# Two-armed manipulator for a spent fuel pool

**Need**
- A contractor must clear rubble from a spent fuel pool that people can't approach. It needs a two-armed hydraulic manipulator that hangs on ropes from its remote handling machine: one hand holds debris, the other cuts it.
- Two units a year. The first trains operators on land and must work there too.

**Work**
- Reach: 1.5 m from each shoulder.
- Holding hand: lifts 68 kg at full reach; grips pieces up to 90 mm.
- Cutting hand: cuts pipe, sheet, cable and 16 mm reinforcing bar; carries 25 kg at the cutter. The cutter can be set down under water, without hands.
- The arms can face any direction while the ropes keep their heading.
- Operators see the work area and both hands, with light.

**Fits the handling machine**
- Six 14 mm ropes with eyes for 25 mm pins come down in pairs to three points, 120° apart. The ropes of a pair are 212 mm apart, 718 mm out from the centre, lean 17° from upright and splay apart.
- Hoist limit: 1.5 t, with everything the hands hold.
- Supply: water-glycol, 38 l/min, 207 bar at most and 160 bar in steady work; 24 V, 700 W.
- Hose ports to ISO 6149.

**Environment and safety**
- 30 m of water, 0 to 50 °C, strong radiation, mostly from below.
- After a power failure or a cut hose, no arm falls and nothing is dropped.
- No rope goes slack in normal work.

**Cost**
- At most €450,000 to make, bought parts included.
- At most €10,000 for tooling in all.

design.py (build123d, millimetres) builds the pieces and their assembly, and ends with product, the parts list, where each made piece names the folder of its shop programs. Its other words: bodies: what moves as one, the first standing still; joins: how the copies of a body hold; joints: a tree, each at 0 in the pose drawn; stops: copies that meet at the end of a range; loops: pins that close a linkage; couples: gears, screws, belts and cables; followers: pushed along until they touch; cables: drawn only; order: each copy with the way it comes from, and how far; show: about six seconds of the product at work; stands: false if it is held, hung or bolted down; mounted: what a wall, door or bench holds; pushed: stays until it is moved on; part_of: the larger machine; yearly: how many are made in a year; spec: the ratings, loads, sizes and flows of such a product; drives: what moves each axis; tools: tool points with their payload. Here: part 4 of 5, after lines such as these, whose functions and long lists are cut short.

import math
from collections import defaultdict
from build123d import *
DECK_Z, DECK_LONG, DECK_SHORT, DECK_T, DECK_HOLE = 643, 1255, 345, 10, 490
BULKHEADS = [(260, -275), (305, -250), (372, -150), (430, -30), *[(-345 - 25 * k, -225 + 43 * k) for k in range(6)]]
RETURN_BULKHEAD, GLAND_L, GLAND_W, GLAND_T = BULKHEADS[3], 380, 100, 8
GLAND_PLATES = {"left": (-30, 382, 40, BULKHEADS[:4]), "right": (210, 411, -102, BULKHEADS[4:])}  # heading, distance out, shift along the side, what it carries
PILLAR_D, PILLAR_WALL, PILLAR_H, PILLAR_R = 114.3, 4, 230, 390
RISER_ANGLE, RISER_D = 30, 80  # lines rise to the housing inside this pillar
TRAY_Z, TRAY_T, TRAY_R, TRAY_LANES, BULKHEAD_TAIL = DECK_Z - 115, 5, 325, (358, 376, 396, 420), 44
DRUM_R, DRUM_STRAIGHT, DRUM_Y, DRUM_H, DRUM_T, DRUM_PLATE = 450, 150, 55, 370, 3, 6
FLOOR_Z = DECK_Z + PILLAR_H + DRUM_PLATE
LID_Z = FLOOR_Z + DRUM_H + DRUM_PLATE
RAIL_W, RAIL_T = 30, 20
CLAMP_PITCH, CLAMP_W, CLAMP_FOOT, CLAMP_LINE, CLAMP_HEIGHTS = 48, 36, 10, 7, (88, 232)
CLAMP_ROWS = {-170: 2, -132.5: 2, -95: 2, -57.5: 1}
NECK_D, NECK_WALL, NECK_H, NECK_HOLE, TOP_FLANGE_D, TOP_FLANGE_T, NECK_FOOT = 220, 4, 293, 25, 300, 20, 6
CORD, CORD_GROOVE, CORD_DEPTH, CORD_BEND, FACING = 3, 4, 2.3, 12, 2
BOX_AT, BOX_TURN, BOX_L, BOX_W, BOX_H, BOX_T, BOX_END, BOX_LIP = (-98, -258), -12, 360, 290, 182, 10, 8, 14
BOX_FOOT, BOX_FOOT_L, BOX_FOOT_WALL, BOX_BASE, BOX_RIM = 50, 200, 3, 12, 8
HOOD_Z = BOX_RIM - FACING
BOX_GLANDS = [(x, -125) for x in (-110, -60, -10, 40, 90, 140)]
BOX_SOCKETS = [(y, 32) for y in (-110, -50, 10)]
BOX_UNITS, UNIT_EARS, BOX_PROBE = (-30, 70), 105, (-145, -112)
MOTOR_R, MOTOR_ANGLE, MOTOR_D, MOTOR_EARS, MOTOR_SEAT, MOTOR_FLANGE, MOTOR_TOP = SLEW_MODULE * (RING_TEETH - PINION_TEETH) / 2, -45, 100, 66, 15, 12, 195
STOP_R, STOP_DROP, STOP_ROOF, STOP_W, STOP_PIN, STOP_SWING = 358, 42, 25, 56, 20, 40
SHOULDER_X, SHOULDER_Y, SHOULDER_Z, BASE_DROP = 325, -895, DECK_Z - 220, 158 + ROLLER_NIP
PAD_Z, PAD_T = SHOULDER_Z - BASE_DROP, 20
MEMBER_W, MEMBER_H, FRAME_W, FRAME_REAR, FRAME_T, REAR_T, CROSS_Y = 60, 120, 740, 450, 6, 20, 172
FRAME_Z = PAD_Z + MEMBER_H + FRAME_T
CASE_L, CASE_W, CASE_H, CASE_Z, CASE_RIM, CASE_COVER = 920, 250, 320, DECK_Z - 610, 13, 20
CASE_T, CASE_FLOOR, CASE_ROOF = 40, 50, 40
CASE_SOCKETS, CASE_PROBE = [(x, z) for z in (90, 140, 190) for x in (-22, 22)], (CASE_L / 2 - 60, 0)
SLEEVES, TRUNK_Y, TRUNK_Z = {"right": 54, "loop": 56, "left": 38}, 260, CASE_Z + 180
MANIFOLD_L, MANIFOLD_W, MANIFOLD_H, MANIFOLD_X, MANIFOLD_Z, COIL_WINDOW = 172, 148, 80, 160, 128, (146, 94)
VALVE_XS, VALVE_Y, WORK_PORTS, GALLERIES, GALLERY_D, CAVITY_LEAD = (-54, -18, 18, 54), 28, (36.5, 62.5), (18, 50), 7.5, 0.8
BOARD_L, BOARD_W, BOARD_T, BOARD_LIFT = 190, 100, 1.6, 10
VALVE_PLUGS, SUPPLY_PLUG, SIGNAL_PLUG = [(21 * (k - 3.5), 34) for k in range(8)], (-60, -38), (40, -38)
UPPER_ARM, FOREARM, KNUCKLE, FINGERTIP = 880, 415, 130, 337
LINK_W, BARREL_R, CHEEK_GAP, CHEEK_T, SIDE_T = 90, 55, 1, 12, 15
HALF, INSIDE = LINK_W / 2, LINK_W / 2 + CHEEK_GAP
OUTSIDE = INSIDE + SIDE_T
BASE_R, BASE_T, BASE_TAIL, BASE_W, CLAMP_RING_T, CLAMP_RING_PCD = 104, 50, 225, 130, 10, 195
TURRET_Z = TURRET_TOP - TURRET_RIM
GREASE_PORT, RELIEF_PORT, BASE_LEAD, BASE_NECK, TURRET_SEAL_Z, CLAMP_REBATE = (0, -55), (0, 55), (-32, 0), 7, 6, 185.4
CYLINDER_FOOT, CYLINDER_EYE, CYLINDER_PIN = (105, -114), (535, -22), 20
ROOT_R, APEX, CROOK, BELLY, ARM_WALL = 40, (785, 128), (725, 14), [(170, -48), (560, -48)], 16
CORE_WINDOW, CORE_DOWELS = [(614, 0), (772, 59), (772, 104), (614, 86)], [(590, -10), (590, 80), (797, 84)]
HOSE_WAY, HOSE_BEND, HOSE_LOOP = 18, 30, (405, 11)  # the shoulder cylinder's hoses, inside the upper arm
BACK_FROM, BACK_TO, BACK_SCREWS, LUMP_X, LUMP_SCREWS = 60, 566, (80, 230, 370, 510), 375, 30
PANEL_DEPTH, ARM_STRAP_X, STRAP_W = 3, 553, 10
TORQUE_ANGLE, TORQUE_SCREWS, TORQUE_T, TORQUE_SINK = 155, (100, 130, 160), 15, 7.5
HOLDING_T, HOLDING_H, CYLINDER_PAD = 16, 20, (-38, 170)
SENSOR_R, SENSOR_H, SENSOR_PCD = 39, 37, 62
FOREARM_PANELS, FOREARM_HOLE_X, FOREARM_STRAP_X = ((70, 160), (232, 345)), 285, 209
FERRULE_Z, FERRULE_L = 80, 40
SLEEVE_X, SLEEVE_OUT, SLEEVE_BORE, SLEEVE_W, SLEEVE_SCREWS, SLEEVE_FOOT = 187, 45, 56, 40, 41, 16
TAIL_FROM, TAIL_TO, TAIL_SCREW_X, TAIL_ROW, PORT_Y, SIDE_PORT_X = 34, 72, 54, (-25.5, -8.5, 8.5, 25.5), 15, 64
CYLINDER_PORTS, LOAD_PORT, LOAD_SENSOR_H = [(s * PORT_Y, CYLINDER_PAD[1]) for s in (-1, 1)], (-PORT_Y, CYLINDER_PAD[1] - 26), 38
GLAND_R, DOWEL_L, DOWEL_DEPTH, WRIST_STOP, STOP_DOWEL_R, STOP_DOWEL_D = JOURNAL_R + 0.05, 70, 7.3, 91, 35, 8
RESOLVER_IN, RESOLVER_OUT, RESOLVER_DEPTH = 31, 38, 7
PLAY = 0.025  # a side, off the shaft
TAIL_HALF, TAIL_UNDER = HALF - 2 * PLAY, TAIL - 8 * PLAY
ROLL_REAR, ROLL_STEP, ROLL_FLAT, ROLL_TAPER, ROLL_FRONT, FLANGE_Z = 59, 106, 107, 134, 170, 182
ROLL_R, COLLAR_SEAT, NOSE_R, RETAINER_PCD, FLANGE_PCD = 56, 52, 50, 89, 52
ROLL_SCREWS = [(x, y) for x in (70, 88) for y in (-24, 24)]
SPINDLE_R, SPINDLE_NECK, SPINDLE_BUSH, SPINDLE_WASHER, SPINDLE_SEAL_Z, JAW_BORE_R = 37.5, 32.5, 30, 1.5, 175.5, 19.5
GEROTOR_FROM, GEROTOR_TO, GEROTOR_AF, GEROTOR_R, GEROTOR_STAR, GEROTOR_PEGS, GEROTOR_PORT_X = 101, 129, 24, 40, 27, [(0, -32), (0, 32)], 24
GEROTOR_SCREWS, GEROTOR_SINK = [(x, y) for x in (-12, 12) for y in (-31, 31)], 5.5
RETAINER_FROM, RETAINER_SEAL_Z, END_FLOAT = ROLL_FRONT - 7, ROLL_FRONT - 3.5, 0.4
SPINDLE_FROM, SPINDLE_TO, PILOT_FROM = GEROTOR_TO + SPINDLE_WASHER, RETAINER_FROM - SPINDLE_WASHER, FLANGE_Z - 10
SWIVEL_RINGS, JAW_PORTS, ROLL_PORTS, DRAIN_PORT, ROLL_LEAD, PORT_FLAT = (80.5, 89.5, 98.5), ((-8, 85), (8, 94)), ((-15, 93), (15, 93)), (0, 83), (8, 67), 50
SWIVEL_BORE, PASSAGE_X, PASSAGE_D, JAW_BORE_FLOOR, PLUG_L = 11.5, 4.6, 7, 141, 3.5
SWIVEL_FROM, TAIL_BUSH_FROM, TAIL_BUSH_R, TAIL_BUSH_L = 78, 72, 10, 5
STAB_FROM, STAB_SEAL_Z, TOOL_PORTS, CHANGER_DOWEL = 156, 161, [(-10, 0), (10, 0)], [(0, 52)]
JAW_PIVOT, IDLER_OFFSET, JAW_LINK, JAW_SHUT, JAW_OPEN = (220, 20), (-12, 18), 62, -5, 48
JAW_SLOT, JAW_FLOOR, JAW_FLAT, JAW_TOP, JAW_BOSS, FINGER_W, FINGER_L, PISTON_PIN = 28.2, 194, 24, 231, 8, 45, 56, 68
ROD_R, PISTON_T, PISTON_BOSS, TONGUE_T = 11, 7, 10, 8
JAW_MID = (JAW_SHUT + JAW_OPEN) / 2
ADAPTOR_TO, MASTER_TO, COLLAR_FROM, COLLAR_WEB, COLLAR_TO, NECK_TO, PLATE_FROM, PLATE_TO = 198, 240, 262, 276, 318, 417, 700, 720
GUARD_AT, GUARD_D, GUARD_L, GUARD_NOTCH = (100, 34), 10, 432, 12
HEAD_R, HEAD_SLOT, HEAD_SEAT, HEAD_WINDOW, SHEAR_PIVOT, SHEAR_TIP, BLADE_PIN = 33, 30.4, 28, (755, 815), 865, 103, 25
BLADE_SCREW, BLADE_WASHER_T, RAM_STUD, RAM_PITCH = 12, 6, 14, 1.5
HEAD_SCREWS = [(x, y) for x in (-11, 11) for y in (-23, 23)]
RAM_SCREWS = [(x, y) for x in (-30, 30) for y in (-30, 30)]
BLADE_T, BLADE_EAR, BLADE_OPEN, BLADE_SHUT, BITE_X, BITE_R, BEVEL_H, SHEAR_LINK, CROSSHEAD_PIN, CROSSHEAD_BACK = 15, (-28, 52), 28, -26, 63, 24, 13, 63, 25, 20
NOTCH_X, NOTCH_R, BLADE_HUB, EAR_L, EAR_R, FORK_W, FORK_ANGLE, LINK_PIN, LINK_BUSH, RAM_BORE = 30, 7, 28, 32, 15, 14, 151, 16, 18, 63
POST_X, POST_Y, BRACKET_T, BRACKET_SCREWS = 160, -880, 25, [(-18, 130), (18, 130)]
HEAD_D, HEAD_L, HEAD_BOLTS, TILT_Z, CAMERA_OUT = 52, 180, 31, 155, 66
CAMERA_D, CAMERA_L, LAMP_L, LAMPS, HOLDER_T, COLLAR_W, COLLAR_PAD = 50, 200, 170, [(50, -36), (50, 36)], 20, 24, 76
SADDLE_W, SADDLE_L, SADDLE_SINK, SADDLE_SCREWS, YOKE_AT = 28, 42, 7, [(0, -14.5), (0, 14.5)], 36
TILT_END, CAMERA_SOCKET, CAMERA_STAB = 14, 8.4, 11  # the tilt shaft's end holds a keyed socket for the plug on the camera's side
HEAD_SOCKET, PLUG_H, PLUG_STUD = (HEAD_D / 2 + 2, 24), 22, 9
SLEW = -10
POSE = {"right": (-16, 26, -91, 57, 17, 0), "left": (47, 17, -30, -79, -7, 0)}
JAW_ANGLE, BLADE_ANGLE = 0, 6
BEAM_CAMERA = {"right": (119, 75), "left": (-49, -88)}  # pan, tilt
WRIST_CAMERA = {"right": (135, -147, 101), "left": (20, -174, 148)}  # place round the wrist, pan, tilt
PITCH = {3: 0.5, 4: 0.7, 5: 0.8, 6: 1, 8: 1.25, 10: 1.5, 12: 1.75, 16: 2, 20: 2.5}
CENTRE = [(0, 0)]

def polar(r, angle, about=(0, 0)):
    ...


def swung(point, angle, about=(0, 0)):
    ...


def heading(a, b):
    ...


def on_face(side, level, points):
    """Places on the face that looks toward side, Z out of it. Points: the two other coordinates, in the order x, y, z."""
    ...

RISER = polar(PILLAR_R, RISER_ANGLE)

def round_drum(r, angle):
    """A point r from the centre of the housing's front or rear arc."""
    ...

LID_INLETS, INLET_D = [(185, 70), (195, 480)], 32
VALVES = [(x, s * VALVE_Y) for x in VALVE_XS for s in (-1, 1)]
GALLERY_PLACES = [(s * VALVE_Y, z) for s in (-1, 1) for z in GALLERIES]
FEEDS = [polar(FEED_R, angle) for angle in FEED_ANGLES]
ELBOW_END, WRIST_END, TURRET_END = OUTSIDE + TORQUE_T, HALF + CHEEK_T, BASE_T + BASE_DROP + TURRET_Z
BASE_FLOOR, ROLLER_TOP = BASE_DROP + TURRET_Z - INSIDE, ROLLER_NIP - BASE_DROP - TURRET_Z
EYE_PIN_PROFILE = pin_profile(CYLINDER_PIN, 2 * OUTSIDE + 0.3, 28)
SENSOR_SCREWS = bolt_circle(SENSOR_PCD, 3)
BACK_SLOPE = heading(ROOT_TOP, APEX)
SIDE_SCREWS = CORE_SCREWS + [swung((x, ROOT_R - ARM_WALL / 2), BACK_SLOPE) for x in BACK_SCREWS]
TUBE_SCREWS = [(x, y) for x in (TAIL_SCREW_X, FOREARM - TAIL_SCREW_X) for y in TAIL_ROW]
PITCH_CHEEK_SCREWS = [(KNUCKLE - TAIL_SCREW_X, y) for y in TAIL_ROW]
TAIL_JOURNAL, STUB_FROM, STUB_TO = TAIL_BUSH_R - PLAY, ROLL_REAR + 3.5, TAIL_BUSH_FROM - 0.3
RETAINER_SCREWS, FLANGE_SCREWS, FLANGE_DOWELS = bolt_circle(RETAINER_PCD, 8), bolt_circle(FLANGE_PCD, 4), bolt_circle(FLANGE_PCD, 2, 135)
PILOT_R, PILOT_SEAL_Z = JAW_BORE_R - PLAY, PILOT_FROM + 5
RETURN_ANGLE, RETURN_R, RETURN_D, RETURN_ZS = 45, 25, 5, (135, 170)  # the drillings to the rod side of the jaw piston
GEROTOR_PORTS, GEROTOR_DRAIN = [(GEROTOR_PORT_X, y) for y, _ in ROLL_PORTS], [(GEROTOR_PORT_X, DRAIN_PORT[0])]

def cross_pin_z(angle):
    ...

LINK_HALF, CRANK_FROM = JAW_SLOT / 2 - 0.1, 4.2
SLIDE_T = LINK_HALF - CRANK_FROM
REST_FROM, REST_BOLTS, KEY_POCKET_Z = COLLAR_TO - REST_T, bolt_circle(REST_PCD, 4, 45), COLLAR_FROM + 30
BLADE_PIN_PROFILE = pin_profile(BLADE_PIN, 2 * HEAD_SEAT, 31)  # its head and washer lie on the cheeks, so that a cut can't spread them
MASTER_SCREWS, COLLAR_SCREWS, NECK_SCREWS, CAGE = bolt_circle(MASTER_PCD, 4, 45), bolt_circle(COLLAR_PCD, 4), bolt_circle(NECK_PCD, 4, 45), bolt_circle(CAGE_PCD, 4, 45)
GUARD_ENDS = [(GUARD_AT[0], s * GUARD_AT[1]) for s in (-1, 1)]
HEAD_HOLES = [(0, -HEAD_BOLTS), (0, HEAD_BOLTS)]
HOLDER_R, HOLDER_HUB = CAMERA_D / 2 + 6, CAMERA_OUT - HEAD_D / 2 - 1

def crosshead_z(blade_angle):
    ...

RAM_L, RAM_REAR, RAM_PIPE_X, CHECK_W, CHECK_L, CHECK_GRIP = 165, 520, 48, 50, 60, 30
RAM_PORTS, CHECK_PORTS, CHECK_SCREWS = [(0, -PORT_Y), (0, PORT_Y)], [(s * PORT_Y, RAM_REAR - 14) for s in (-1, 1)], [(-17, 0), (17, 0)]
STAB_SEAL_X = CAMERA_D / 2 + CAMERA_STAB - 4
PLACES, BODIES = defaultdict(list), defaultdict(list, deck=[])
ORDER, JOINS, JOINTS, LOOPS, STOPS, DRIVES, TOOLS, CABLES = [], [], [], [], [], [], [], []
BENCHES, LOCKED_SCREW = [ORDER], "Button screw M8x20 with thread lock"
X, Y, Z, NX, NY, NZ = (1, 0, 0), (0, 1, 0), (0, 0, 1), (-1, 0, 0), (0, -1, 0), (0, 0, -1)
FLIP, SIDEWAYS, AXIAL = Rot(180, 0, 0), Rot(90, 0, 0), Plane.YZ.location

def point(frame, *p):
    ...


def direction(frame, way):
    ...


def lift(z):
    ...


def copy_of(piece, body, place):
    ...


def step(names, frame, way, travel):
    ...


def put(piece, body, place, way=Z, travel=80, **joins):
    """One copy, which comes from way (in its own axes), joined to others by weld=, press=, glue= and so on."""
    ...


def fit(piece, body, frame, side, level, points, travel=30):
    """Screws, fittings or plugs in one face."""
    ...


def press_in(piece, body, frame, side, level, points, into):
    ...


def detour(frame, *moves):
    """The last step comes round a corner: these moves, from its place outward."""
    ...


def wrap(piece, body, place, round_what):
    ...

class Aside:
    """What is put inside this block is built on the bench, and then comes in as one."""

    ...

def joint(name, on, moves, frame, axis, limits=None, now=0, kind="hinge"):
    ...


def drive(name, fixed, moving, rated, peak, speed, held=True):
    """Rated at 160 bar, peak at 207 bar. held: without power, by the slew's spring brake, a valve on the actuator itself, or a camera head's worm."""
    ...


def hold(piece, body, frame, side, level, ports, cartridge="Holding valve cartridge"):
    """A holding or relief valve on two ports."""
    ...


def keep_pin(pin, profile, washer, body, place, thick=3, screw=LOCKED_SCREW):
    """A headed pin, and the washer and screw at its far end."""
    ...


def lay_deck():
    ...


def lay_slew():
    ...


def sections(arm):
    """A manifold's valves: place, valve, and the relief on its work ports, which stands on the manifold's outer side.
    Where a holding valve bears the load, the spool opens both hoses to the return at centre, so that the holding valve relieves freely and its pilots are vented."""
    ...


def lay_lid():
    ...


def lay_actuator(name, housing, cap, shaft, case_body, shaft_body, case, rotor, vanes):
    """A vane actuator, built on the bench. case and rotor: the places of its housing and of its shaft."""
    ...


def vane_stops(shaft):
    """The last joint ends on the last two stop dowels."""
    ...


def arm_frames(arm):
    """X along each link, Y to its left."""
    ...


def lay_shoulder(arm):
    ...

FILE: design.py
def lay_forearm(arm):
    at, body = ARMS[arm], f"{arm} forearm"
    fore = at["forearm"]
    tube = put("Forearm tube", body, fore)
    with Aside(f"{arm} elbow actuator", fore, NX):
        rotor = at["upper arm"] * SIDEWAYS * Pos(UPPER_ARM, 0) * Rot(0, 0, TORQUE_ANGLE - 120)
        housing, shaft = lay_actuator(f"{arm} elbow", "Elbow housing", "Elbow cap", "Elbow shaft", body, f"{arm} upper arm", fore * SIDEWAYS, rotor, 2)
    joint(f"{arm} elbow", f"{arm} upper arm", body, fore, NY, (TORQUE_ANGLE - 210 - 62, TORQUE_ANGLE - 210 + 62), POSE[arm][2])
    drive(f"{arm} elbow", housing, shaft, 1040, 1350, 30)
    with Aside(f"{arm} wrist pitch actuator", fore, X):
        case = fore * Pos(FOREARM, 0) * SIDEWAYS * Rot(0, 0, 180)
        housing, shaft = lay_actuator(f"{arm} wrist pitch", "Wrist pitch housing", "Wrist cap", "Wrist shaft", body, f"{arm} knuckle", case, at["knuckle"] * SIDEWAYS, 1)
    joint(f"{arm} wrist pitch", body, f"{arm} knuckle", at["knuckle"], NY, (-WRIST_STOP, WRIST_STOP), POSE[arm][3])
    vane_stops(shaft)
    drive(f"{arm} wrist pitch", housing, shaft, 460, 600, 45)
    fit(LOCKED_SCREW, body, fore, "+Z", BARREL_R - 4.5, TUBE_SCREWS)
    fit(LOCKED_SCREW, body, fore, "-Z", 4.5 - BARREL_R, TUBE_SCREWS)
    wrap("Forearm strap", body, fore * Pos(FOREARM_STRAP_X, 0), tube)


def shaft_ends(body, frame, end):
    for face in (frame, frame * FLIP):
        put("Shaft washer", body, face * lift(end), travel=20)
        fit(LOCKED_SCREW, body, face, "+Z", end + 3, CENTRE)


def lay_upper_arm(arm):
    upper, body = ARMS[arm]["upper arm"], f"{arm} upper arm"
    side, back = upper * SIDEWAYS, upper * Rot(0, -BACK_SLOPE, 0) * lift(ROOT_R)
    with Aside(f"{arm} upper arm half", side, travel=120):
        plate = put("Upper arm right side", body, side * lift(INSIDE))
        put("Pivot bush", body, side * lift(INSIDE), NZ, press=plate)
        with Aside(f"{arm} upper arm core", side, NZ, 80):
            core = put("Upper arm core", body, side)
            for face in ("+Z", "-Z"):
                press_in("Core dowel", body, side, face, 0, CORE_DOWELS, core)
        put("Upper arm back", body, back, Y, 100)
        fit("Button screw M6x25", body, side, "+Z", OUTSIDE - 3.5, SIDE_SCREWS)
    with Aside(f"{arm} forearm", side, NZ, 130):
        lay_forearm(arm)
    with Aside(f"{arm} upper arm side", side, NZ, 40):
        other = put("Upper arm left side", body, side * FLIP * lift(INSIDE))
        put("Pivot bush", body, side * FLIP * lift(INSIDE), NZ, press=other)
        put("Ring resolver rotor", body, side * Pos(UPPER_ARM, 0, -INSIDE), glue=other)
    fit("Button screw M6x25", body, side, "-Z", 3.5 - OUTSIDE, SIDE_SCREWS)
    keep_pin("Cylinder eye pin", EYE_PIN_PROFILE, "Pin washer", body, side * Pos(*CYLINDER_EYE, OUTSIDE))
    elbow = side * Pos(UPPER_ARM, 0) * Rot(0, 0, TORQUE_ANGLE)
    for face in (elbow, elbow * FLIP):
        put("Torque arm", body, face * lift(OUTSIDE))
        fit(LOCKED_SCREW, body, face, "+Z", ELBOW_END - TORQUE_SINK, [(x, 0) for x in TORQUE_SCREWS])
    shaft_ends(body, elbow, ELBOW_END)
    with Aside(f"{arm} shoulder sensor", side, travel=30):
        cap = put("Sensor cap", body, side * lift(OUTSIDE))
        put("Resolver stator", body, side * lift(OUTSIDE + 1), NZ, glue=cap)
    put("Sensor cap", body, side * FLIP * lift(OUTSIDE))
    detour(ARMS[arm]["turret"], (0, 5, 0), (0, 0, 150))
    for face in (side, side * FLIP):
        fit("Screw M5x40", body, face, "+Z", OUTSIDE + SENSOR_H - 7, SENSOR_SCREWS, 70)
    put("Hose junction", body, back * Pos(LUMP_X, 0))
    fit("Button screw M6x25", body, back, "+Z", 12, [(LUMP_X + s * LUMP_SCREWS, 0) for s in (-1, 1)], 60)
    wrap("Upper arm strap", body, upper * Pos(ARM_STRAP_X, 0), plate)
    clamp = ARMS[arm]["forearm"] * Pos(SLEEVE_X, HALF) * AXIAL
    put("Sleeve clamp", f"{arm} forearm", clamp, X)
    for piece, level in (("Spacer sleeve 16", 0), ("Button screw M6x25", SLEEVE_FOOT)):
        fit(piece, f"{arm} forearm", clamp, "+X", level, [(s * SLEEVE_SCREWS, 0) for s in (-1, 1)])


def lay_cheeks(piece, body, frame, screws):
    with Aside(f"{body} cheek", frame, NZ, 40):
        plate = put(piece, body, frame * FLIP * lift(HALF))
        put("Ring resolver rotor", body, frame * lift(-INSIDE), glue=plate)
    put(piece, body, frame * lift(HALF))
    shaft_ends(body, frame, WRIST_END)
    return lambda: [fit(LOCKED_SCREW, body, face, "+Z", WRIST_END - 4.5, screws) for face in (frame, frame * FLIP)]


def lay_wrist(arm):
    at, knuckle, wrist, hand = ARMS[arm], f"{arm} knuckle", f"{arm} wrist", f"{arm} hand"
    screw_up = lay_cheeks("Pitch cheek", knuckle, at["knuckle"] * SIDEWAYS, PITCH_CHEEK_SCREWS)
    with Aside(f"{arm} wrist yaw actuator", at["knuckle"], X):
        housing, shaft = lay_actuator(f"{arm} wrist yaw", "Wrist yaw housing", "Wrist cap", "Wrist shaft", knuckle, wrist, at["knuckle"] * Pos(KNUCKLE, 0) * Rot(0, 0, 180), at["wrist"], 1)
    screw_up()
    joint(f"{arm} wrist yaw", knuckle, wrist, at["wrist"], Z, (-WRIST_STOP, WRIST_STOP), POSE[arm][4])
    vane_stops(shaft)
    drive(f"{arm} wrist yaw", housing, shaft, 460, 600, 45)

    screw_up = lay_cheeks("Yaw cheek", wrist, at["wrist"], ROLL_SCREWS)
    case, rotor = at["wrist"] * AXIAL, at["hand"] * AXIAL * Rot(0, 0, RETURN_ANGLE)
    with Aside(f"{arm} roll unit", case):
        housing = put("Roll housing", wrist, case)
        fit("O-ring 8x1.5", wrist, case, "+Z", GEROTOR_FROM - 0.6, GEROTOR_PORTS, 80)
        stator, star = copy_of("Gerotor stator", wrist, case * lift(GEROTOR_FROM)), copy_of("Gerotor rotor", hand, rotor * lift(GEROTOR_FROM))
        step([stator, star], case, Z, 90)
        fit("Screw M5x30", wrist, case, "+Z", GEROTOR_TO - GEROTOR_SINK, GEROTOR_SCREWS, 80)
        put("Spindle thrust washer", wrist, case * lift(GEROTOR_TO))
        put("Spindle bush", wrist, case * lift(SPINDLE_FROM), press=housing)
        put("Spindle tail bush", wrist, case * lift(TAIL_BUSH_FROM), NZ, press=housing)
        with Aside(f"{arm} spindle", case):
            spindle = put("Roll spindle", hand, rotor)
            for r, z in zip((SPINDLE_R, SPINDLE_NECK), RETURN_ZS):
                press_in("Sealing plug 4", hand, rotor, "+X", r - 4.5, [(0, z)], spindle)  # expanders, spread in their holes
            for level, x, d in ((FLANGE_Z - 0.5, RETURN_R, RETURN_D), (JAW_BORE_FLOOR, PASSAGE_X, PASSAGE_D)):
                press_in(f"Sealing plug {d}", hand, rotor, "+Z", level - PLUG_L, [(x, 0)], spindle)
            for z in SWIVEL_RINGS[::-1]:
                put("Swivel seal", hand, rotor * lift(z), NZ)
        put("Spindle thrust washer", wrist, case * lift(SPINDLE_TO))
        with Aside(f"{arm} retainer", case):
            put("Roll retainer", wrist, case)
            put("Spindle seal", wrist, case * lift(SPINDLE_SEAL_Z))
            put("O-ring 76x2.5", wrist, case * lift(RETAINER_SEAL_Z), NZ)
        fit("Screw M4x12", wrist, case, "+Z", ROLL_FRONT + 3.5, RETAINER_SCREWS)
        put("Resolver rotor", hand, rotor * lift(STUB_TO - 9.1), NZ, glue=spindle)
        put("Resolver stator", wrist, case * lift(TAIL_BUSH_FROM - 9), NZ, glue=housing)
        put("Sealing cover", wrist, case * lift(ROLL_REAR), NZ, press=housing)
        fit("Banjo fitting", wrist, case, "+X", PORT_FLAT, [*ROLL_PORTS, DRAIN_PORT])
        if arm == "left":
            hold("Jaw holding valve", wrist, case, "-X", -PORT_FLAT, JAW_PORTS)
        else:  # a tool brings its own check valve
            fit("Banjo fitting", wrist, case, "-X", -PORT_FLAT, JAW_PORTS)
    screw_up()
    # The gerotor's star turns on the spindle's axis; its lobes, the ring that orbits round it and the valve disc aren't drawn
    joint(f"{arm} wrist roll", wrist, hand, case * lift(ROLL_TAPER), Z)
    drive(f"{arm} wrist roll", stator, star, 170, 205, 120, held=False)

    place, pan, tilt = WRIST_CAMERA[arm]
    collar = case * lift(ROLL_FLAT + COLLAR_W / 2) * Rot(0, 0, place)
    put("Camera collar", wrist, collar)
    fit("Set screw", wrist, collar, "-X", 2 * PLAY - COLLAR_SEAT - 8, CENTRE)
    lay_camera(f"{arm} wrist camera", wrist, collar * Pos(COLLAR_PAD, 0) * Rot(0, 90, 0), pan, tilt, [])
    fit("Wrist camera plug", wrist, CAMERAS[f"{arm} wrist camera"][0], "+X", HEAD_SOCKET[0], [(0, HEAD_SOCKET[1])], 12)


def lay_camera(name, body, base, pan, tilt, lamps):
    def glazed(piece, place):
        step([copy_of(piece, name, place), copy_of(f"{piece} window", name, place * lift(CAMERA_L / 2 - 6))], place, Z, 160)

    panned = base * Rot(0, 0, pan)
    view = panned * Pos(CAMERA_OUT, 0, TILT_Z) * Rot(tilt, 0, 0)
    CAMERAS[name] = (base, view)
    parts = [copy_of("Camera head base" if lamps else "Wrist camera head base", body, base), copy_of("Camera head body", f"{name} post", panned),
             copy_of("Camera head shaft", name, panned * lift(TILT_Z) * AXIAL)]
    step(parts, base, Z, 40)
    fit("Screw M5x16", body, base, "+Z", 8, HEAD_HOLES)
    with Aside(name, view, X, 20):
        glazed("Camera", view)
        put("O-ring 6x1.5", name, view * on_face("-X", -STAB_SEAL_X, CENTRE)[0], travel=20)
        put("Camera saddle", name, view, NX, 30)
        fit("Screw M4x12", name, view, "-X", SADDLE_SINK - HOLDER_HUB, SADDLE_SCREWS)
        if lamps:
            yoke = view * lift(YOKE_AT)
            put("Cluster yoke", name, yoke)
            fit("Set screw", name, yoke, "+Y", CAMERA_D / 2 + 8, CENTRE)
            for at in lamps:
                glazed("Lamp", view * Pos(*at))
            fit("Set screw", name, yoke, "+X", lamps[0][0] + CAMERA_D / 2 + 8, [(y, 0) for _, y in lamps])
        fit("Set screw", name, view, "+Y", TILT_END / 2 - PLAY + 8, [(6 - HOLDER_HUB, 0)])
    joint(f"{name} pan", body, f"{name} post", base * lift(30), Z, (-180, 180), pan)
    joint(f"{name} tilt", f"{name} post", name, panned * lift(TILT_Z), X, sorted((0, math.copysign(180, tilt))), tilt)
    drive(f"{name} pan", parts[0], parts[1], 4, 6, 4.5)
    drive(f"{name} tilt", parts[1], parts[2], 4, 6, 4.5)


def lay_beam_camera(arm):
    bracket = FRAME * Pos(HAND[arm] * POST_X, POST_Y, PAD_Z - BRACKET_T)
    put("Camera bracket", "frame", bracket, NZ)
    fit("Screw M8x25", "frame", bracket, "-Z", 15, BRACKET_SCREWS, 50)
    lay_camera(f"{arm} beam camera", "frame", bracket * FLIP, *BEAM_CAMERA[arm], LAMPS)
    put("Camera plug", "frame", bracket, travel=25)

def lay_jaws(arm):
    hand, at = f"{arm} hand", ARMS[arm]["hand"]
    axial, spindle, fingers = at * AXIAL, f"Roll spindle-{len(PLACES['Roll spindle'])}", []
    slider = axial * lift(cross_pin_z(JAW_ANGLE) - PISTON_PIN)
    sides = [(k + 1, at * Rot(180 * k, 0, 0) * SIDEWAYS * Pos(*JAW_PIVOT)) for k in (0, 1)]
    in_fork = Pos(cross_pin_z(JAW_ANGLE) - JAW_PIVOT[0], -JAW_PIVOT[1], CRANK_FROM) * Rot(0, 0, JAW_ANGLE - 90 - JAW_MID)
    with Aside("jaw body", axial, travel=60):
        body = put("Jaw body", hand, axial)
        press_in("Flange dowel", hand, axial, "-Z", FLANGE_Z + 8, FLANGE_DOWELS, body)
        put("Rod seal", hand, axial * lift(PILOT_FROM), NZ, press=body)
        put("O-ring 35x2.5", hand, axial * lift(PILOT_SEAL_Z), NZ)
        piston = put("Jaw piston", "jaw piston", slider, NZ, 100)
        put("O-ring 35x2.5", "jaw piston", slider * lift(PISTON_T / 2), NZ)
    fit("Screw M8x25", hand, axial, "+Z", FLANGE_Z + 8, FLANGE_SCREWS, 70)
    for k, pivot in sides:
        with Aside(f"jaw crank {k}", pivot, X):
            put("Jaw crank", f"jaw crank {k}", pivot * Rot(0, 0, JAW_ANGLE))
            put("Jaw slide block", f"jaw slide block {k}", pivot * in_fork, X, 20)
        put("Jaw idler", f"jaw idler {k}", pivot * Pos(*IDLER_OFFSET) * Rot(0, 0, JAW_ANGLE), X)
        for offset in ((0, 0), IDLER_OFFSET):
            put("Jaw pin", hand, pivot * Pos(*offset, -FINGER_W / 2), press=body)
    put("Cross pin", "jaw piston", slider * on_face("+X", -LINK_HALF, [(0, PISTON_PIN)])[0], press=piston)
    ends = [cross_pin_z(a) for a in (JAW_SHUT, JAW_OPEN)]
    joint("jaws", hand, "jaw piston", slider, Z, ends, cross_pin_z(JAW_ANGLE), "slide")
    shut, wide = JOINTS[-1]["range"]
    for k, pivot in sides:
        tip = pivot * Pos(*polar(JAW_LINK, JAW_ANGLE))
        fingers.append(put("Finger", f"finger {k}", tip, X))
        for offset in ((0, 0), IDLER_OFFSET):
            put("Jaw pin", f"finger {k}", tip * Pos(*offset, -FINGER_W / 2), press=fingers[-1])
        joint(f"jaw crank {k}", hand, f"jaw crank {k}", pivot, Z)
        joint(f"jaw idler {k}", hand, f"jaw idler {k}", pivot * Pos(*IDLER_OFFSET), Z)
        joint(f"finger {k}", f"jaw crank {k}", f"finger {k}", tip, Z)
        LOOPS.append({"between": [f"jaw idler {k}", f"finger {k}"], "at": point(tip, *IDLER_OFFSET), "axis": direction(tip, Z)})
        joint(f"jaw slide block {k}", f"jaw crank {k}", f"jaw slide block {k}", pivot * in_fork * lift(SLIDE_T / 2), X, kind="slide")
        LOOPS.append({"between": [f"jaw slide block {k}", "jaw piston"], "at": point(pivot * in_fork, 0, 0, SLIDE_T / 2), "axis": direction(pivot, Z)})
    STOPS.extend([{"joint": "jaws", "at": shut, "between": fingers}, {"joint": "jaws", "at": wide, "between": [piston, body]}])
    drive("jaws", spindle, piston, 13000, 16800, 7)
    TOOLS.append({"on": fingers[0], "at": point(at, FINGERTIP - 25, 0, 6), "payload_kg": 68})


def lay_blades(hand, at, slider):
    crosshead = put("Crosshead", "shear ram", slider)  # the ram is turned into it by spanner flats, which aren't drawn
    for k in (1, 2):
        half = at * Rot(180 * (k - 1), 0, 0)
        pin, ear = (crosshead_z(BLADE_ANGLE), CROSSHEAD_PIN), swung(BLADE_EAR, BLADE_ANGLE, (SHEAR_PIVOT, 0))
        place = half * Pos(*pin) * Rot(0, 0, heading(pin, ear))
        with Aside(f"shear link {k}", place, X):
            link = put("Shear link", f"shear link {k}", place)
            press_in("Link bush", f"shear link {k}", place, "+Z", 0.5 - FORK_W / 2, [(0, 0), (SHEAR_LINK, 0)], link)
        put("Link pin", "shear ram", half * Pos(*pin, -BLADE_T), press=crosshead)
        place = half * Pos(SHEAR_PIVOT, 0, 2 * PLAY) * Rot(0, 0, BLADE_ANGLE)
        with Aside(f"blade {k}", place, X):
            blade = put("Shear blade", f"blade {k}", place)
            put("Blade bush", f"blade {k}", place * lift(BLADE_T), press=blade)
        put("Link pin", f"blade {k}", half * Pos(*ear, -BLADE_T), press=blade)
        joint(f"blade {k}", hand, f"blade {k}", half * Pos(SHEAR_PIVOT, 0), Z)
        joint(f"shear link {k}", "shear ram", f"shear link {k}", half * Pos(*pin), Z)
        LOOPS.append({"between": [f"shear link {k}", f"blade {k}"], "at": point(half, *ear), "axis": direction(half, Z)})


def lay_shear(arm):
    hand, at = f"{arm} hand", ARMS[arm]["hand"]
    axial, slider = at * AXIAL, at * Pos(crosshead_z(BLADE_ANGLE), 0)
    with Aside("tool adaptor", axial):
        adaptor = put("Tool adaptor", hand, axial)
        press_in("Flange dowel", hand, axial, "-Z", FLANGE_Z + 8, FLANGE_DOWELS, adaptor)
        press_in("Flange dowel", hand, axial, "+Z", ADAPTOR_TO - 8, CHANGER_DOWEL, adaptor)
        for z in (PILOT_SEAL_Z, STAB_SEAL_Z):
            put("O-ring 35x2.5", hand, axial * lift(z), NZ)
    fit("Screw M8x25", hand, axial, "+Z", ADAPTOR_TO - 8.1, FLANGE_SCREWS)
    fit("O-ring 6x1.5", hand, axial, "+Z", ADAPTOR_TO - 0.6, TOOL_PORTS)
    put("Tool changer master", hand, axial)
    fit("Screw M8x25", hand, axial, "+Z", ADAPTOR_TO + 11, MASTER_SCREWS, 80)
    with Aside("shear tool", axial):
        put("Cage plate", hand, axial)
        put("Shear head", hand, axial)
        fit("Screw M8x25", hand, axial, "-Z", PLATE_FROM + 8.5, HEAD_SCREWS)
        cylinder, ram = copy_of("Shear cylinder", hand, axial), copy_of("Shear ram", "shear ram", slider * AXIAL)
        step([cylinder, ram], axial, NZ, 100)
        fit("Screw M8x25", hand, axial, "+Z", PLATE_TO - 8.5, RAM_SCREWS)
        with Aside("shear check valve", axial, NZ):
            put("Shear check valve", hand, axial)
            fit("O-ring 6x1.5", hand, axial, "+Z", RAM_REAR - 0.6, RAM_PORTS)
            fit("Hose fitting", hand, axial, "+X", CHECK_W / 2, CHECK_PORTS)
        fit("Screw M5x40", hand, axial, "-Z", RAM_REAR - CHECK_GRIP, CHECK_SCREWS, 80)
        with Aside("shear linkage", at, X, 220):
            lay_blades(hand, at, slider)
        ends = [crosshead_z(a) for a in (BLADE_OPEN, BLADE_SHUT)]
        joint("shear", hand, "shear ram", axial * lift(PLATE_FROM - 20), Z, ends, crosshead_z(BLADE_ANGLE), "slide")
        STOPS.extend({"joint": "shear", "at": end, "between": [ram, cylinder]} for end in JOINTS[-1]["range"])
        keep_pin("Blade pin", BLADE_PIN_PROFILE, "Blade washer", hand, at * Pos(SHEAR_PIVOT, 0, HEAD_SEAT), BLADE_WASHER_T, "Button screw M12x20 with thread lock")
        rods = [put("Cage rod", hand, axial * Pos(x, y), NZ) for x, y in CAGE]
        fit("Screw M8x25", hand, axial, "+Z", PLATE_TO - 8.5, CAGE)
        put("Tool neck", hand, axial, NZ)
        fit("Screw M8x25", hand, axial, "-Z", NECK_TO - 12, CAGE)
        with Aside("tool collar", axial, NZ):
            put("Tool collar", hand, axial)
            put("Tool rest ring", hand, axial)
            fit("Bolt M8x20", hand, axial, "+Z", COLLAR_TO, REST_BOLTS)
        fit(LOCKED_SCREW, hand, axial, "-Z", COLLAR_FROM + 5, NECK_SCREWS)
        with Aside("tool changer plate", axial, NZ):
            put("Tool changer plate", hand, axial)
            fit("Hose fitting", hand, axial, "+Z", COLLAR_FROM, TOOL_PORTS)
        fit("Screw M8x25", hand, axial, "-Z", MASTER_TO + 11, COLLAR_SCREWS)
        with Aside("hose guard", axial, travel=40):
            put("Hose guard", hand, axial * Pos(GUARD_AT[0], 0, COLLAR_FROM - 12))
            fit("Nut M10", hand, axial, "-Z", COLLAR_FROM + 6 + 8.4, GUARD_ENDS)
        fit("Nut M10", hand, axial, "-Z", COLLAR_FROM, GUARD_ENDS)
    wrap("Cage strap", hand, at * Pos((NECK_TO + PLATE_FROM - STRAP_W) / 2, 0), rods[0])
    drive("shear", cylinder, ram, 49000, 64000, 19)
    # With the tool's own 22 kg and its length, 25 kg load the wrist more than 68 kg in bare jaws do
    TOOLS.append({"on": "Shear head-1", "at": point(at, SHEAR_PIVOT + 27, 0, 0), "payload_kg": 25})


HAND = {"right": -1, "left": 1}
FRAME = Rot(0, 0, SLEW)
MOTOR = lift(DECK_Z) * Rot(0, 0, MOTOR_ANGLE) * Pos(MOTOR_R, 0)
CASE = FRAME * Pos(0, FRAME_REAR + REAR_T + CASE_W / 2, CASE_Z)
CASE_ENDS = [CASE * on_face(side, s * CASE_L / 2, [(0, CASE_H / 2)])[0] for side, s in (("-X", -1), ("+X", 1))]
MANIFOLDS = {arm: CASE * Plane((s * MANIFOLD_X, FACING - CASE_W / 2 - MANIFOLD_H, MANIFOLD_Z), x_dir=Z, z_dir=Y).location for arm, s in HAND.items()}
BOARDS = {arm: end * lift(CASE_RIM - FACING) * FLIP * Rot(0, 0, 90) for arm, end in zip(HAND, CASE_ENDS)}
SLEW_STOP = Plane((0, STOP_R, DECK_Z - DECK_T - STOP_DROP), x_dir=NX, z_dir=Y).location
NECK = lift(LID_Z) * Rot(0, 0, heading((0, 0), LID_INLETS[0]))
TOP_BOX = Pos(*BOX_AT, LID_Z + BOX_FOOT + BOX_BASE) * Rot(0, 0, BOX_TURN)
ARMS, CAMERAS = {arm: arm_frames(arm) for arm in HAND}, {}

lay_deck()
SLEW_GEARS = lay_slew()
lay_lid()
for arm in HAND:
    lay_shoulder(arm)
    lay_upper_arm(arm)
    lay_wrist(arm)
    lay_beam_camera(arm)
lay_shear("right")
lay_jaws("left")


# ---------------------------------------------------------------- hoses and cables
# Supplies, all from the parent machine through the umbilicals:
#   water-glycol, 207 bar, 38 l/min: filter and shut-off valve, spiral loop, hose column, both manifolds; back by the loop, the riser pillar and a bulkhead
#   24 V valve rail, 12 A, cut by the two-channel stop circuit: terminal rail, shut-off valve, spiral loop, both valve driver boards
#   24 V camera rail, 16 A, fused at 20 A: terminal rail, multiplexer, spiral loop, 4 cameras, 4 camera heads, 4 lamps
#   7 V resolver excitation, 0.7 A: terminal rail, spiral loop, 12 arm resolvers and the slew motor's; the converters stay above water
#   a leak probe in each dry box, on the camera rail: its contact opens the stop circuit
# Each board's 16 outputs feed the coils of its manifold's 8 valves: shoulder yaw, shoulder pitch, elbow, wrist pitch, wrist yaw,
# wrist roll, jaws or shear, and the slew motor (left) or its brake (right). Without current the brake valve opens the brake to the return, and the springs set it.
# The shoulders' two load sensors (24 V camera rail, 4 to 20 mA) share the resolvers' leads. From them and the arms' angles the controller works out the
# moment on the ropes, and stops lifting and reaching at the rated one; the hoists' load cells open the stop circuit before a rope goes slack.
# The roll motors drain through their own lines to the loop's return. From the elbow on, hoses and leads share the blue sleeve.
# Each arm's leads end in one plug on the valve box; the in-line plugs of the resolvers aren't drawn
# The line to each hose junction is two hoses and a lead, and the spiral loop is five hoses and three cables, each drawn as one
BLACK, BLUE, PALE, GREY = "black rubber", "#27386e rubber", "#a9a27c rubber", "#3c4144 rubber"


def via(body, frame, *points):
    return [(body, Vector(point(frame, *p))) for p in points]


def line(d, finish, *legs):
    stops = [stop for leg in legs for stop in leg]
    ways = [(b[1] - a[1]).normalized() for a, b in zip(stops, stops[1:])]
    CABLES.append({"d": d, "finish": finish, "through": [[body, [round(v, 1) for v in at], [round(v, 3) for v in (a + b).normalized()]]
                                                         for (body, at), a, b in zip(stops, ways[:1] + ways, ways + ways[-1:])]})


def on_deck(*points, over=0):
    return via("deck", lift(over), *points)


def round_housing(z, *angles, out=0):
    return on_deck(*[(*round_drum(DRUM_R + RAIL_T + CLAMP_LINE + out, a), z) for a in angles])


def to_bulkhead(k):
    return on_deck((*BULKHEADS[k], 105), (*BULKHEADS[k], 70), over=DECK_Z + GLAND_T)


def from_gland(k):
    x, y = BOX_GLANDS[k]
    return via("deck", TOP_BOX, (x, y - 30, -BOX_BASE - 22), (x, y - 70, -BOX_BASE - 26), (x, y - 125 - 0.15 * x, -BOX_BASE - 50))


def wire_top_box():
    rail, multiplexer = BOX_UNITS
    for (y, z), end in zip(BOX_SOCKETS * 2, ((-40, rail, 34), (-60, rail, 34), (-80, rail, 34), (*BOX_PROBE, 20))):
        line(6, GREY, via("deck", TOP_BOX, (10 - BOX_L / 2, y, z + HOOD_Z), (20 - BOX_L / 2, y, z + HOOD_Z + 12), (*end[:2], 65), end))
    line(6, GREY, via("deck", TOP_BOX, (0, rail + 25, 18), (0, multiplexer - 45, 18)))
    for x, y in BOX_GLANDS:
        line(8, GREY, via("deck", TOP_BOX, (0.6 * x, rail - 25, 20), (0.7 * x, rail - 45, 26), (x, y + 5, 24), (x, y, 0)))


def wire_riser():
    """From the bulkheads over the tray and up a pillar to the spiral loop's fixed end, and from there to the slew motor."""
    def quarter(top, foot, high):
        """A bend from upright at one place to level at another."""
        return [(*polar(math.dist(top, foot) * (1 - polar(1, a)[0]), heading(top, foot), top), high - polar(high, a)[1]) for a in (0, 10, 40, 65)]

    tails = DECK_Z + GLAND_T - BULKHEAD_TAIL
    for k in range(3):  # jumpers, which bow outward, away from the stop lug
        a, b = BULKHEADS[7 + k], BULKHEADS[4 + k]
        low = polar(30 * k, GLAND_PLATES["right"][0], [(u + v) / 2 for u, v in zip(a, b)])
        line(13, BLACK, on_deck(*quarter(a, low, 65), (*low, 0), *quarter(b, low, 65)[::-1], over=tails - 65))
    for k, d in enumerate((13, 13, 13, 20)):
        shaft, rest = polar(18, RISER_ANGLE + (180, 90, 270, 0)[k], RISER), TRAY_Z + TRAY_T + d / 2 + 1
        first, last = heading((0, 0), BULKHEADS[k]) + 9, heading((0, 0), shaft) - 9
        lane = [polar(TRAY_LANES[k], first + (last - first) * n / 4) for n in range(5)]
        bend = tails - rest
        line(d, BLACK, on_deck(*quarter(BULKHEADS[k], lane[0], bend), *[(*at, 0) for at in lane], *quarter(shaft, lane[-1], bend)[::-1], over=rest),
             on_deck((*shaft, -20), (*shaft, 0), (*shaft, PILLAR_H), (*shaft, PILLAR_H + 22), over=DECK_Z),
             on_deck((250, 250 + 18 * k, 32), (0, 345 + 18 * k, 20), (-90, 400 + 8 * k, 22), (-110, 455, 45), over=FLOOR_Z))
    for k in range(3):
        inlet = polar(25, 120 * k, polar(MOTOR_R, MOTOR_ANGLE))
        line(10, BLACK, on_deck((-120, 450, 45), *[(*polar(r + 12 * k, a), 12) for r, a in ((330, 115), (200, 170), (190, 230), (190, 275))], (*inlet, 8), over=FLOOR_Z), on_deck((*inlet, DECK_Z + MOTOR_TOP)))


def wire_deck():
    levels = [FLOOR_Z + z + k * CLAMP_PITCH for z in CLAMP_HEIGHTS for k in (-1, 0, 1)]
    sockets = [via("deck", TOP_BOX, (-BOX_L / 2 - 205, y, z + HOOD_Z), (-BOX_L / 2 - 250, y, z + HOOD_Z)) for y, z in BOX_SOCKETS]
    top = 950
    line(20, BLACK, sockets[0], on_deck((-630, -215, 83), (-570, -120, 73), (-505, -80, 168), (-546, -50, 338), (-546, -50, top), over=LID_Z))
    line(16, GREY, sockets[1], on_deck((-580, -160, 93), (-500, -70, 88), (-370, 10, 158), (-288, 60, 240), (-226, 130, 360), (-202, 150, 615), (-198, 150, top), over=LID_Z))
    line(12, BLACK, sockets[2], on_deck((-555, -105, 123), (-480, -40, 128), (-350, 30, 168), (-270, 80, 240), (-205, 140, 360), (-182, 155, 615), (-178, 155, top), over=LID_Z))
    line(24, BLACK, on_deck(*[(*LID_INLETS[1], z) for z in (top, 40, -30, -80)], (140, 480, -186), (60, 480, -206), over=LID_Z))
    # The slew motor's drain rises through the neck, which keeps its case full, and joins the return at the filter block
    drain = on_deck(*[(*polar(r, MOTOR_ANGLE), z) for r, z in ((MOTOR_R, DECK_Z + MOTOR_TOP), (MOTOR_R + 5, FLOOR_Z + 5), (270, FLOOR_Z + 24), (370, FLOOR_Z + 30), (425, FLOOR_Z + 100),
                                                               (425, LID_Z - 110), (350, LID_Z - 35), (110, LID_Z - 35), (30, LID_Z + 50), (0, LID_Z + 190))])
    line(20, BLACK, drain, via("deck", NECK, *[(r, 0, NECK_H - NECK_HOLE) for r in (60, 115, 135)]),
         on_deck(*[(*LID_INLETS[0], z) for z in (190, 40, -20, -50)], (120, 250, -80), (30, 435, -176), over=LID_Z))
    guide = round_drum(DRUM_R + RAIL_T + 24, -20)
    line(24, BLACK, on_deck((guide[0] - 50, guide[1] + 25, LID_Z + top), *[(*guide, z) for z in (LID_Z + 40, FLOOR_Z + 70, FLOOR_Z + 20)], (455, -110, DECK_Z + 175)), to_bulkhead(3))
    for k, z in enumerate(levels):
        rise = to_bulkhead(4 + k)[::-1] + on_deck((-470 - 12 * k, 40 * k - 150, FLOOR_Z - 45), (-495 - 4 * k, 14 * k, z - 45))
        clamped = [a + d for a in CLAMP_ROWS if k < 3 * CLAMP_ROWS[a] for d in (-4, 0, 4)]
        if k < 3:
            onward = round_housing(z - 30, -45 + 4 * k, out=8) + round_housing(DECK_Z + 200, -45 + 7 * k, out=6) + to_bulkhead(k)
        else:
            onward = round_housing(z + 5, -80 - k, out=12) + round_housing(z + 55, -68 - 4 * k, out=34) + from_gland(8 - k)[::-1]
        line(13, PALE if k == 1 else BLACK, rise, round_housing(z, *clamped), onward)
    for k in range(3):
        line(13, BLACK if k else GREY, from_gland(k), round_housing(FLOOR_Z + 264 - 20 * k, -116 + 3 * k, out=60), round_housing(FLOOR_Z + 154 - 25 * k, -100 + 4 * k, out=50), round_housing(FLOOR_Z + 94 - 20 * k, -82 + 4 * k, out=30),
             round_housing(FLOOR_Z - 30, -70 + 2 * k, out=15), on_deck((*polar(330, -58 + 5 * k), DECK_Z + 170), (*polar(MOTOR_R + 48, MOTOR_ANGLE - 4 + 4 * k), DECK_Z + 165)))
    # Two turns take up half a turn of the slew either way
    loop = [(*polar(365 - 9 * k, 110 + 45 * k), FLOOR_Z + 60 + 4 * k) for k in range(17)]
    line(SLEEVES["loop"], BLACK, on_deck((-60, 470, FLOOR_Z + 60), (-110, 465, FLOOR_Z + 60), *loop[1:]), via("frame", FRAME, (-190, 20, FLOOR_Z + 175), (-130, -90, FLOOR_Z + 255), (0, -30, FLOOR_Z + 225), (0, 0, FLOOR_Z + 65), (0, 0, FRAME_Z - 30)),
         via("frame", FRAME, (0, 160, TRUNK_Z), (0, TRUNK_Y, TRUNK_Z)))


def wire_valve_box(arm):
    s, manifold, board = HAND[arm], MANIFOLDS[arm], BOARDS[arm]

    def mouth(x, u, v):
        """In the end of an arm's sleeve, or at x = 0 of the spiral loop."""
        return via("frame", FRAME, (x + u, TRUNK_Y + 20, TRUNK_Z + v), (x + u, TRUNK_Y, TRUNK_Z + v))

    def on_board(plug):
        return via("frame", board, (*plug, 60), (*plug, BOARD_LIFT + BOARD_T))

    for k, (y, z) in enumerate(GALLERY_PLACES):
        banjo = MANIFOLD_L / 2 + 12
        line(8, BLACK, via("frame", manifold, (banjo, y - s * 6, z - 5), (banjo + 8, y - s * 32, z - 28)), mouth(0, s * 12, 6 * k - 4))
    for k, (x, y, valve, relief) in enumerate(sections(arm)):
        slew, side = k == len(VALVES) - 1, math.copysign(1, y)
        coils = 1 if valve == "Brake valve" else 2
        tip = MANIFOLD_H + 16 + 35 * coils
        line(4, GREY, via("frame", manifold, (x, y, tip), (x, y, tip + 14), (x, s * 110, MANIFOLD_H + 125)), on_board(VALVE_PLUGS[k]))
        for j, z in enumerate(WORK_PORTS[:coils]):
            end = MANIFOLD_W / 2 + 22 + HOLDING_H * bool(relief)
            line(6, BLACK, via("frame", manifold, (x, side * end, z), (x, side * (end + 18 + 7 * j), z - 24), (x, side * (end + 14 + 7 * j), -20)),
                 mouth(0 if slew else s * MANIFOLD_X, *polar(8 + 7 * j, 45 * k)))
    line(6, BLACK, mouth(s * MANIFOLD_X, 0, 0)[::-1], via("frame", FRAME, (s * MANIFOLD_X / 2, TRUNK_Y + 65, TRUNK_Z + 15)), mouth(0, s * 4, 0))
    for k, (x, z) in enumerate(CASE_SOCKETS[s > 0::2]):
        source = mouth(s * MANIFOLD_X, 0, -10) if k == 0 else mouth(0, s * 10, 10 * k - 28)
        line(13, BLACK, via("frame", CASE, (x, -CASE_W / 2 - 70, z), (x, -CASE_W / 2 - 95, z)), source)
        inside = via("frame", CASE, (x, BULKHEAD_TAIL - CASE_W / 2, z), (x, 85 - CASE_W / 2, z))
        if k:
            line(8, GREY, inside, via("frame", CASE, (s * 110, 45, z)), on_board((SUPPLY_PLUG, SIGNAL_PLUG)[k - 1]))
        else:  # the arm's resolver and camera leads are spliced through to the loop
            line(8, GREY, inside, via("frame", CASE, (x, 0, CASE_SOCKETS[2][1]), *[(x, y - CASE_W / 2, CASE_SOCKETS[-1][1]) for y in (85, BULKHEAD_TAIL)]))
    if arm == "left":
        line(4, GREY, inside, via("frame", CASE, (200, 60, 130), *[(*CASE_PROBE, CASE_FLOOR + z) for z in (45, 20)]))


def wire_camera(name):
    """The head's own lead runs through the hollow tilt shaft to the camera's socket. The lamps plug onto two tails at the camera's back."""
    _, view = CAMERAS[name]
    line(4, BLACK, via(name, view, (-CAMERA_D / 2 - CAMERA_STAB, 0, 0), (-CAMERA_OUT - 13.9, 0, 0)))
    for x, y in LAMPS if "beam" in name else []:
        line(6, BLACK, via(name, view * lift(-CAMERA_L / 2), (x, y, 0), (x, y, -10), (x / 2, 0.6 * y, -36), (0, y / 5, -10), (0, y / 5, 0)))


SLEEVE_MOUTH = (SLEEVE_X + 35, HALF + SLEEVE_OUT)


def on_links(arm, *links):
    return [lambda *points, link=link: via(f"{arm} {link}", ARMS[arm][link], *points) for link in links]


def rolling_loop(arm, start, lane):
    """From the shoulder cylinder's pad to the junction, with the slack that the raised arm takes up."""
    (x, y, along), at, body = start, ARMS[arm], f"{arm} upper arm"
    out = [polar(HOSE_BEND, a, (x - 10, along + HOSE_BEND)) for a in (255, 220, 185, 150)]
    bight = [polar(HOSE_BEND, a, HOSE_LOOP) for a in range(-100, 61, 40)]
    up = [polar(HOSE_BEND, a, (LUMP_X + HOSE_BEND, 4 - ARM_WALL)) for a in (265, 230, 195)]
    return (via(f"{arm} cylinder", at["cylinder"], start, *[(u, y + (lane - y) * min((k + 1) / 3, 1), v) for k, (u, v) in enumerate(out)])
            + via(body, at["upper arm"], *[(u, lane, v) for u, v in bight])
            + via(body, at["upper arm"] * Rot(0, -BACK_SLOPE, 0) * lift(ROOT_R), *[(u, lane, v) for u, v in up], (LUMP_X, lane, 0)))


def wire_arm(arm):
    s, at = HAND[arm], ARMS[arm]
    upper, fore = on_links(arm, "upper arm", "forearm")

    def frame(*points):
        return via("frame", FRAME * lift(PAD_Z), *[(s * x, y, z) for x, y, z in points])

    z = TRUNK_Z - PAD_Z
    trunk = frame((MANIFOLD_X, TRUNK_Y, z), (MANIFOLD_X, TRUNK_Y - 100, z), (220, -400, z - 20), (300, -740, -100))
    clamp = fore(*[(SLEEVE_X + x, HALF + SLEEVE_OUT, 0) for x in (-70, -30, 35)])
    if arm == "right":
        line(SLEEVES[arm], BLUE, trunk, frame((430, -850, -95), (515, -940, -50)), upper((180, -140, -134), (284, -130, -25), (367, -105, 126), (509, -30, 189), (692, 75, 165), (805, 118, 20)), clamp)
        body, tie, way = CABLES[-1]["through"][7]
        line(3, "#7f9cc4 plastic", via(body, Plane(tie, z_dir=way).location, *[(*polar(SLEEVES[arm] / 2 + 1, 45 * k), 3 * k / 8) for k in range(-8, 9)]))  # a lashing of two turns
        line(6, PALE, trunk[2:3], frame((290, -760, -135), (430, -870, -140), (565, -930, -70)), upper((170, -190, -110), (284, -165, -10), (367, -125, 126)))  # the roll motor's drain
        line(12, BLACK, frame((240, -500, z - 30), (270, -780, -150), (400, -950, -175), (540, -950, -125), (570, -900, -15)), upper((-40, -170, -20), (-40, -120, 90), (60, 0, 110), (250, 0, 100), (LUMP_X - 56, 0, 86)))
    else:
        line(SLEEVES[arm], BLUE, trunk, frame((400, -830, -100)), upper((203, 70, -214), (315, 90, -255), (410, 100, -174), (460, 100, -70), (580, 105, 50), (717, 110, 84), (856, 112, 52)), clamp)
        line(12, BLACK, frame((240, -500, z - 30), (380, -650, -70), (470, -770, -20)), upper((30, 125, -60), (70, 95, 50), (150, 20, 85), (250, 0, 92), (LUMP_X - 56, 0, 86)))
    line(4, BLACK, upper(*[(0, -OUTSIDE - y, 0) for y in (10, SENSOR_H, SENSOR_H + 8)], (50, -115, 40), (200, -60, 95), (LUMP_X - 70, -8, 88)))
    rotor = at["base"] * Rot(0, 0, s * 30 + 90) * lift(TURRET_Z) * FLIP
    for k, inlet in enumerate(FEEDS):
        feed = frame((345 + 12 * k, -720, -135), (300 + 12 * k, -500, z - 35))
        line(10, BLACK, via("frame", rotor, (*inlet, TURRET_END + 22), (*inlet, TURRET_END + 50)), feed)
        y, along = CYLINDER_PORTS[k]
        line(8, BLACK, rolling_loop(arm, (CYLINDER_PAD[0] - HOLDING_H - 22, y, along), y))
    line(4, BLACK, rolling_loop(arm, (CYLINDER_PAD[0] - LOAD_SENSOR_H, *LOAD_PORT), 6.5 - PORT_Y))
    line(3, BLACK, via("frame", at["base"] * lift(-BASE_DROP), *[(*BASE_LEAD, -BASE_T - z) for z in (PLUG_H, PLUG_H + 12)]), frame((300, -760, -85)))
    line(3, BLACK, via("frame", at["base"] * lift(-BASE_DROP), (*BASE_LEAD, BASE_FLOOR - RESOLVER_DEPTH), (*BASE_LEAD, PLUG_STUD - BASE_T)))

    for k, z in enumerate((-PORT_Y, PORT_Y)):
        for way, x, port_x in ((-1, FOREARM_HOLE_X - 6, TAIL_TO + HOLDING_H + 22), (1, FOREARM_HOLE_X - 14, FOREARM - TAIL_TO - HOLDING_H - 22)):
            line(6, BLACK, fore((*SLEEVE_MOUTH, z / 2), (x - 12, HALF + 28, z / 2), (x, HALF, z / 2), (x, HALF - 16, z / 2), (x + way * 24, 0, z), (port_x, 0, z)))
        x, way = ((0, 1), (FOREARM, -1))[k]
        line(2.5, BLACK, fore((*SLEEVE_MOUTH, 0), (FOREARM_HOLE_X - 10, HALF + 20, 0), (FOREARM_HOLE_X, 36, 0), (FOREARM_HOLE_X - way * 20, 28, 0),
                              *[(x + way * r, y, 0) for r, y in ((100, 29), (76, 31), (56, 33), (46, 39), (RESOLVER_OUT, 40))]))
    plug = 90 - BRACKET_T
    line(9, BLACK, frame((POST_X, POST_Y, plug), (POST_X - 10, POST_Y, plug + 35), (POST_X - 60, POST_Y + 15, plug + 50), (30, POST_Y + 55, plug - 50), (30, POST_Y + 100, -35), (120, -600, -50), (210, -420, -60)))

def wire_wrist(arm):
    """A line that crosses wrist pitch and wrist yaw on their axes needs no more length in any pose than it has as laid. The tool arm's hoses stand over the wrist in loops instead."""
    fore, knuckle, wrist = on_links(arm, "forearm", "knuckle", "wrist")

    def by_pitch_axis(out, ahead):
        """From the sleeve past the end of the pitch shaft and down the knuckle's side, in one of ten lanes."""
        y, z = WRIST_END + 14 + 9 * out, 9 * ahead
        return fore((*SLEEVE_MOUTH, z), (SLEEVE_MOUTH[0] + 30, y + 8, z), (FOREARM - 120, y, z + 20), (FOREARM - 35, y, z + 22)) + knuckle((14, y, z + 14), (54 + 0.8 * z, y, 0.6 * z - 12), (66 + z, y, -62))

    def under_yaw_axis(out, ahead):
        low = -98 - 9 * out
        return by_pitch_axis(out, ahead) + knuckle((90 + 9 * ahead, 48 + 6 * out, low), (KNUCKLE + 5 * ahead, 9 * ahead, low - 6))

    def over_wrist(side, high):
        return fore((*SLEEVE_MOUTH, 8 * side), (262, 98, 14 + 8 * side), (282 + 5 * side, 100, 65), (238 + 8 * side, 15 * side + 45, high + 22), (272, 20 * side + 10, high + 88), (345, 38 * side + 10, high + 92))

    up = -HAND[arm]
    for k, y in enumerate((PORT_Y, -PORT_Y)):
        x, end, lane = KNUCKLE - SIDE_PORT_X, -TAIL_UNDER - HOLDING_H - 22, WRIST_END + 14 + 9 * k
        bow = [polar((lane - y) / 2, a, ((lane + y) / 2, end - 8)) for a in (-45, -90, -135, -180)]
        line(8, BLACK, by_pitch_axis(k, -1), knuckle(*[(x, *at) for at in bow], (x, y, end)))
        for side, (v, x) in ((-1, JAW_PORTS[k]), (1, ROLL_PORTS[k])):
            if arm == "left" and side < 0:
                end = -PORT_FLAT - HOLDING_H - 22
                last = [(x - 45, -60, v - 88), (x - 16, end - 24, v - 58), (x - 3, end - 32, v - 20), (x, end - 8, v), (x, end, v)]
            elif v * up > 0:
                last = [(x - 30, side * 54, v + up * 50), (x - 4, side * 60, v + up * 7)]
            else:
                last = [(x - 46, side * 62, v + up * 68), (x - 34, side * 66, v + up * 20), (x - 7, side * 62, v + up * 3)]
            if arm == "right":
                ferrule = (last[0][0] + 4, last[0][1])
                put("Hose ferrule", f"{arm} wrist", ARMS[arm]["wrist"] * Pos(*ferrule, FERRULE_Z), travel=20)
                line(10, BLACK, over_wrist(side, 145 + 25 * k), wrist((*ferrule, FERRULE_Z + FERRULE_L + 6), (*ferrule, FERRULE_Z + FERRULE_L), (*ferrule, FERRULE_Z), (*ferrule, FERRULE_Z - 12), *last[1:]))
            else:
                line(8, BLUE, under_yaw_axis(k, (1 + side) // 2), wrist(*last))
    v, x = DRAIN_PORT
    drain = wrist((x - 30, 68, v + up * 55), (x - 4, 66, v + up * 7))
    line(6, *((PALE, over_wrist(1, 155) + wrist((62, 72, 130))) if arm == "right" else (BLUE, under_yaw_axis(2, 1))), drain)
    line(2.5, BLACK, by_pitch_axis(2, -1), knuckle((76, 50, -82), (80, 12, -78), (KNUCKLE - 50, 0, -50), (KNUCKLE - 46, 0, -42), (KNUCKLE - RESOLVER_OUT, 0, -40)))
    line(2.5, BLACK, under_yaw_axis(2, 0), wrist((30, -60, -85), (55, -74, -20), *[(ROLL_LEAD[1], -y, ROLL_LEAD[0]) for y in (56, 45, 17)]))
    socket = via(f"{arm} wrist", CAMERAS[f"{arm} wrist camera"][0], *[(HEAD_SOCKET[0] + x, 0, HEAD_SOCKET[1]) for x in (45, PLUG_H)])
    if arm == "right":
        line(7, BLACK, over_wrist(-1, 148)[:-1], wrist((15, -100, 165), (-2, -98, 105), (20, -76, 74)), socket)
    else:
        line(7, BLACK, by_pitch_axis(1, 2), knuckle((110, 62, -105), (KNUCKLE + 15, 72, -100)), wrist((14, 88, -40), (18, 92, 14)), socket)


def wire_shear(arm):
    hand, axial = f"{arm} hand", ARMS[arm]["hand"] * AXIAL
    for (x, _), (y, z) in zip(TOOL_PORTS, CHECK_PORTS):  # out of the neck, and in a bow under the guard to the check valve
        end, bow = CHECK_W / 2 + 22, 32
        bend = [polar(bow, a, (end + 8, z - bow)) for a in (-90, -45, 0, 45, 90)]
        line(10, BLACK, via(hand, axial, (x, 0, COLLAR_FROM + 22), (x, 0, COLLAR_FROM + 40), (0, 0.8 * y, NECK_TO - 35), (14, y, NECK_TO + 9), *[(u, y, v) for u, v in bend], (end, y, z)))


wire_deck()
wire_top_box()
wire_riser()
wire_shear("right")
for arm in HAND:
    wire_valve_box(arm)
    wire_arm(arm)
    wire_wrist(arm)
for camera in CAMERAS:
    wire_camera(camera)


# ---------------------------------------------------------------- the pieces
def made(material, finish, *names):
    return {name: {"folder": name.lower().replace(" ", "_"), "material": material, "finish": finish} for name in names}


def bought(name, material="stainless steel 316", finish="stainless steel", **more):
    return {"bought": name, "material": material, "finish": finish, **more}


def stud(d, pitch, length, top=0):
    return {"male": True, "d": d, "pitch": pitch, "from": [0, 0, top], "to": [0, 0, top - length]}


def tapped(d, points, z0, z1, pitch=None):
    return [{"male": False, "d": d, "pitch": pitch or PITCH[d], "from": [x, y, z0], "to": [x, y, z1]} for x, y in points]


def side_port(x, y, z, depth, d=10, pitch=1):
    return {"male": False, "d": d, "pitch": pitch, "from": [x, y, z], "to": [x - math.copysign(depth, x), y, z]}


def copies(name, shape):
    return [place * shape for place in PLACES[name]]


BLASTED, BRIGHT, ANODISED = "stainless steel", "stainless steel", "aluminium"
COMPOSITE = {"material": "phenolic laminate", "finish": "dark grey plastic"}  # it makes no galvanic pair with the aluminium that it sits in
SLEWING_RING = "sealed four-point ball slewing bearing 616 x 56, inner gear module 5, 92 teeth"
SLEW_MOTOR = "hydraulic orbital motor 160 cm3, 300 N m, 400 N m peak, with ISO 6149 ports, spring brake 400 N m and multi-turn resolver"
TURRET_BEARING = "sealed crossed roller bearing RB12025, 120 x 180 x 25"
SHOULDER_CYLINDER = "hydraulic cylinder, bore 50, rod 28, stroke 245, 207 bar, with valve pad"
SHEAR_CYLINDER = "hydraulic block cylinder, bore 63, hardened rod 25 with M14x1.5 end, stroke 56, 207 bar, ports in its tail"
GEROTOR = "hydraulic through-shaft gerotor motor 80 cm3, 80 x 28, with orbiting ring, disc valve, end plates and drain, 170 N m, 205 N m peak"
TOOL_CHANGER = "keyed tool changer 150 mm, sprung ball lock freed by its tool stand, two non-spill hydraulic couplers"
CAMERA_HEAD = "underwater pan and tilt actuator 24 V 12 W, 4 N m, worm geared, with potentiometers and a camera socket in its tilt shaft"
CAMERA = "radiation-tolerant underwater camera 24 V 5 W, 30 m, with side mount and keyed plug"
LAMP = "underwater lamp 24 V 75 W, 30 m"
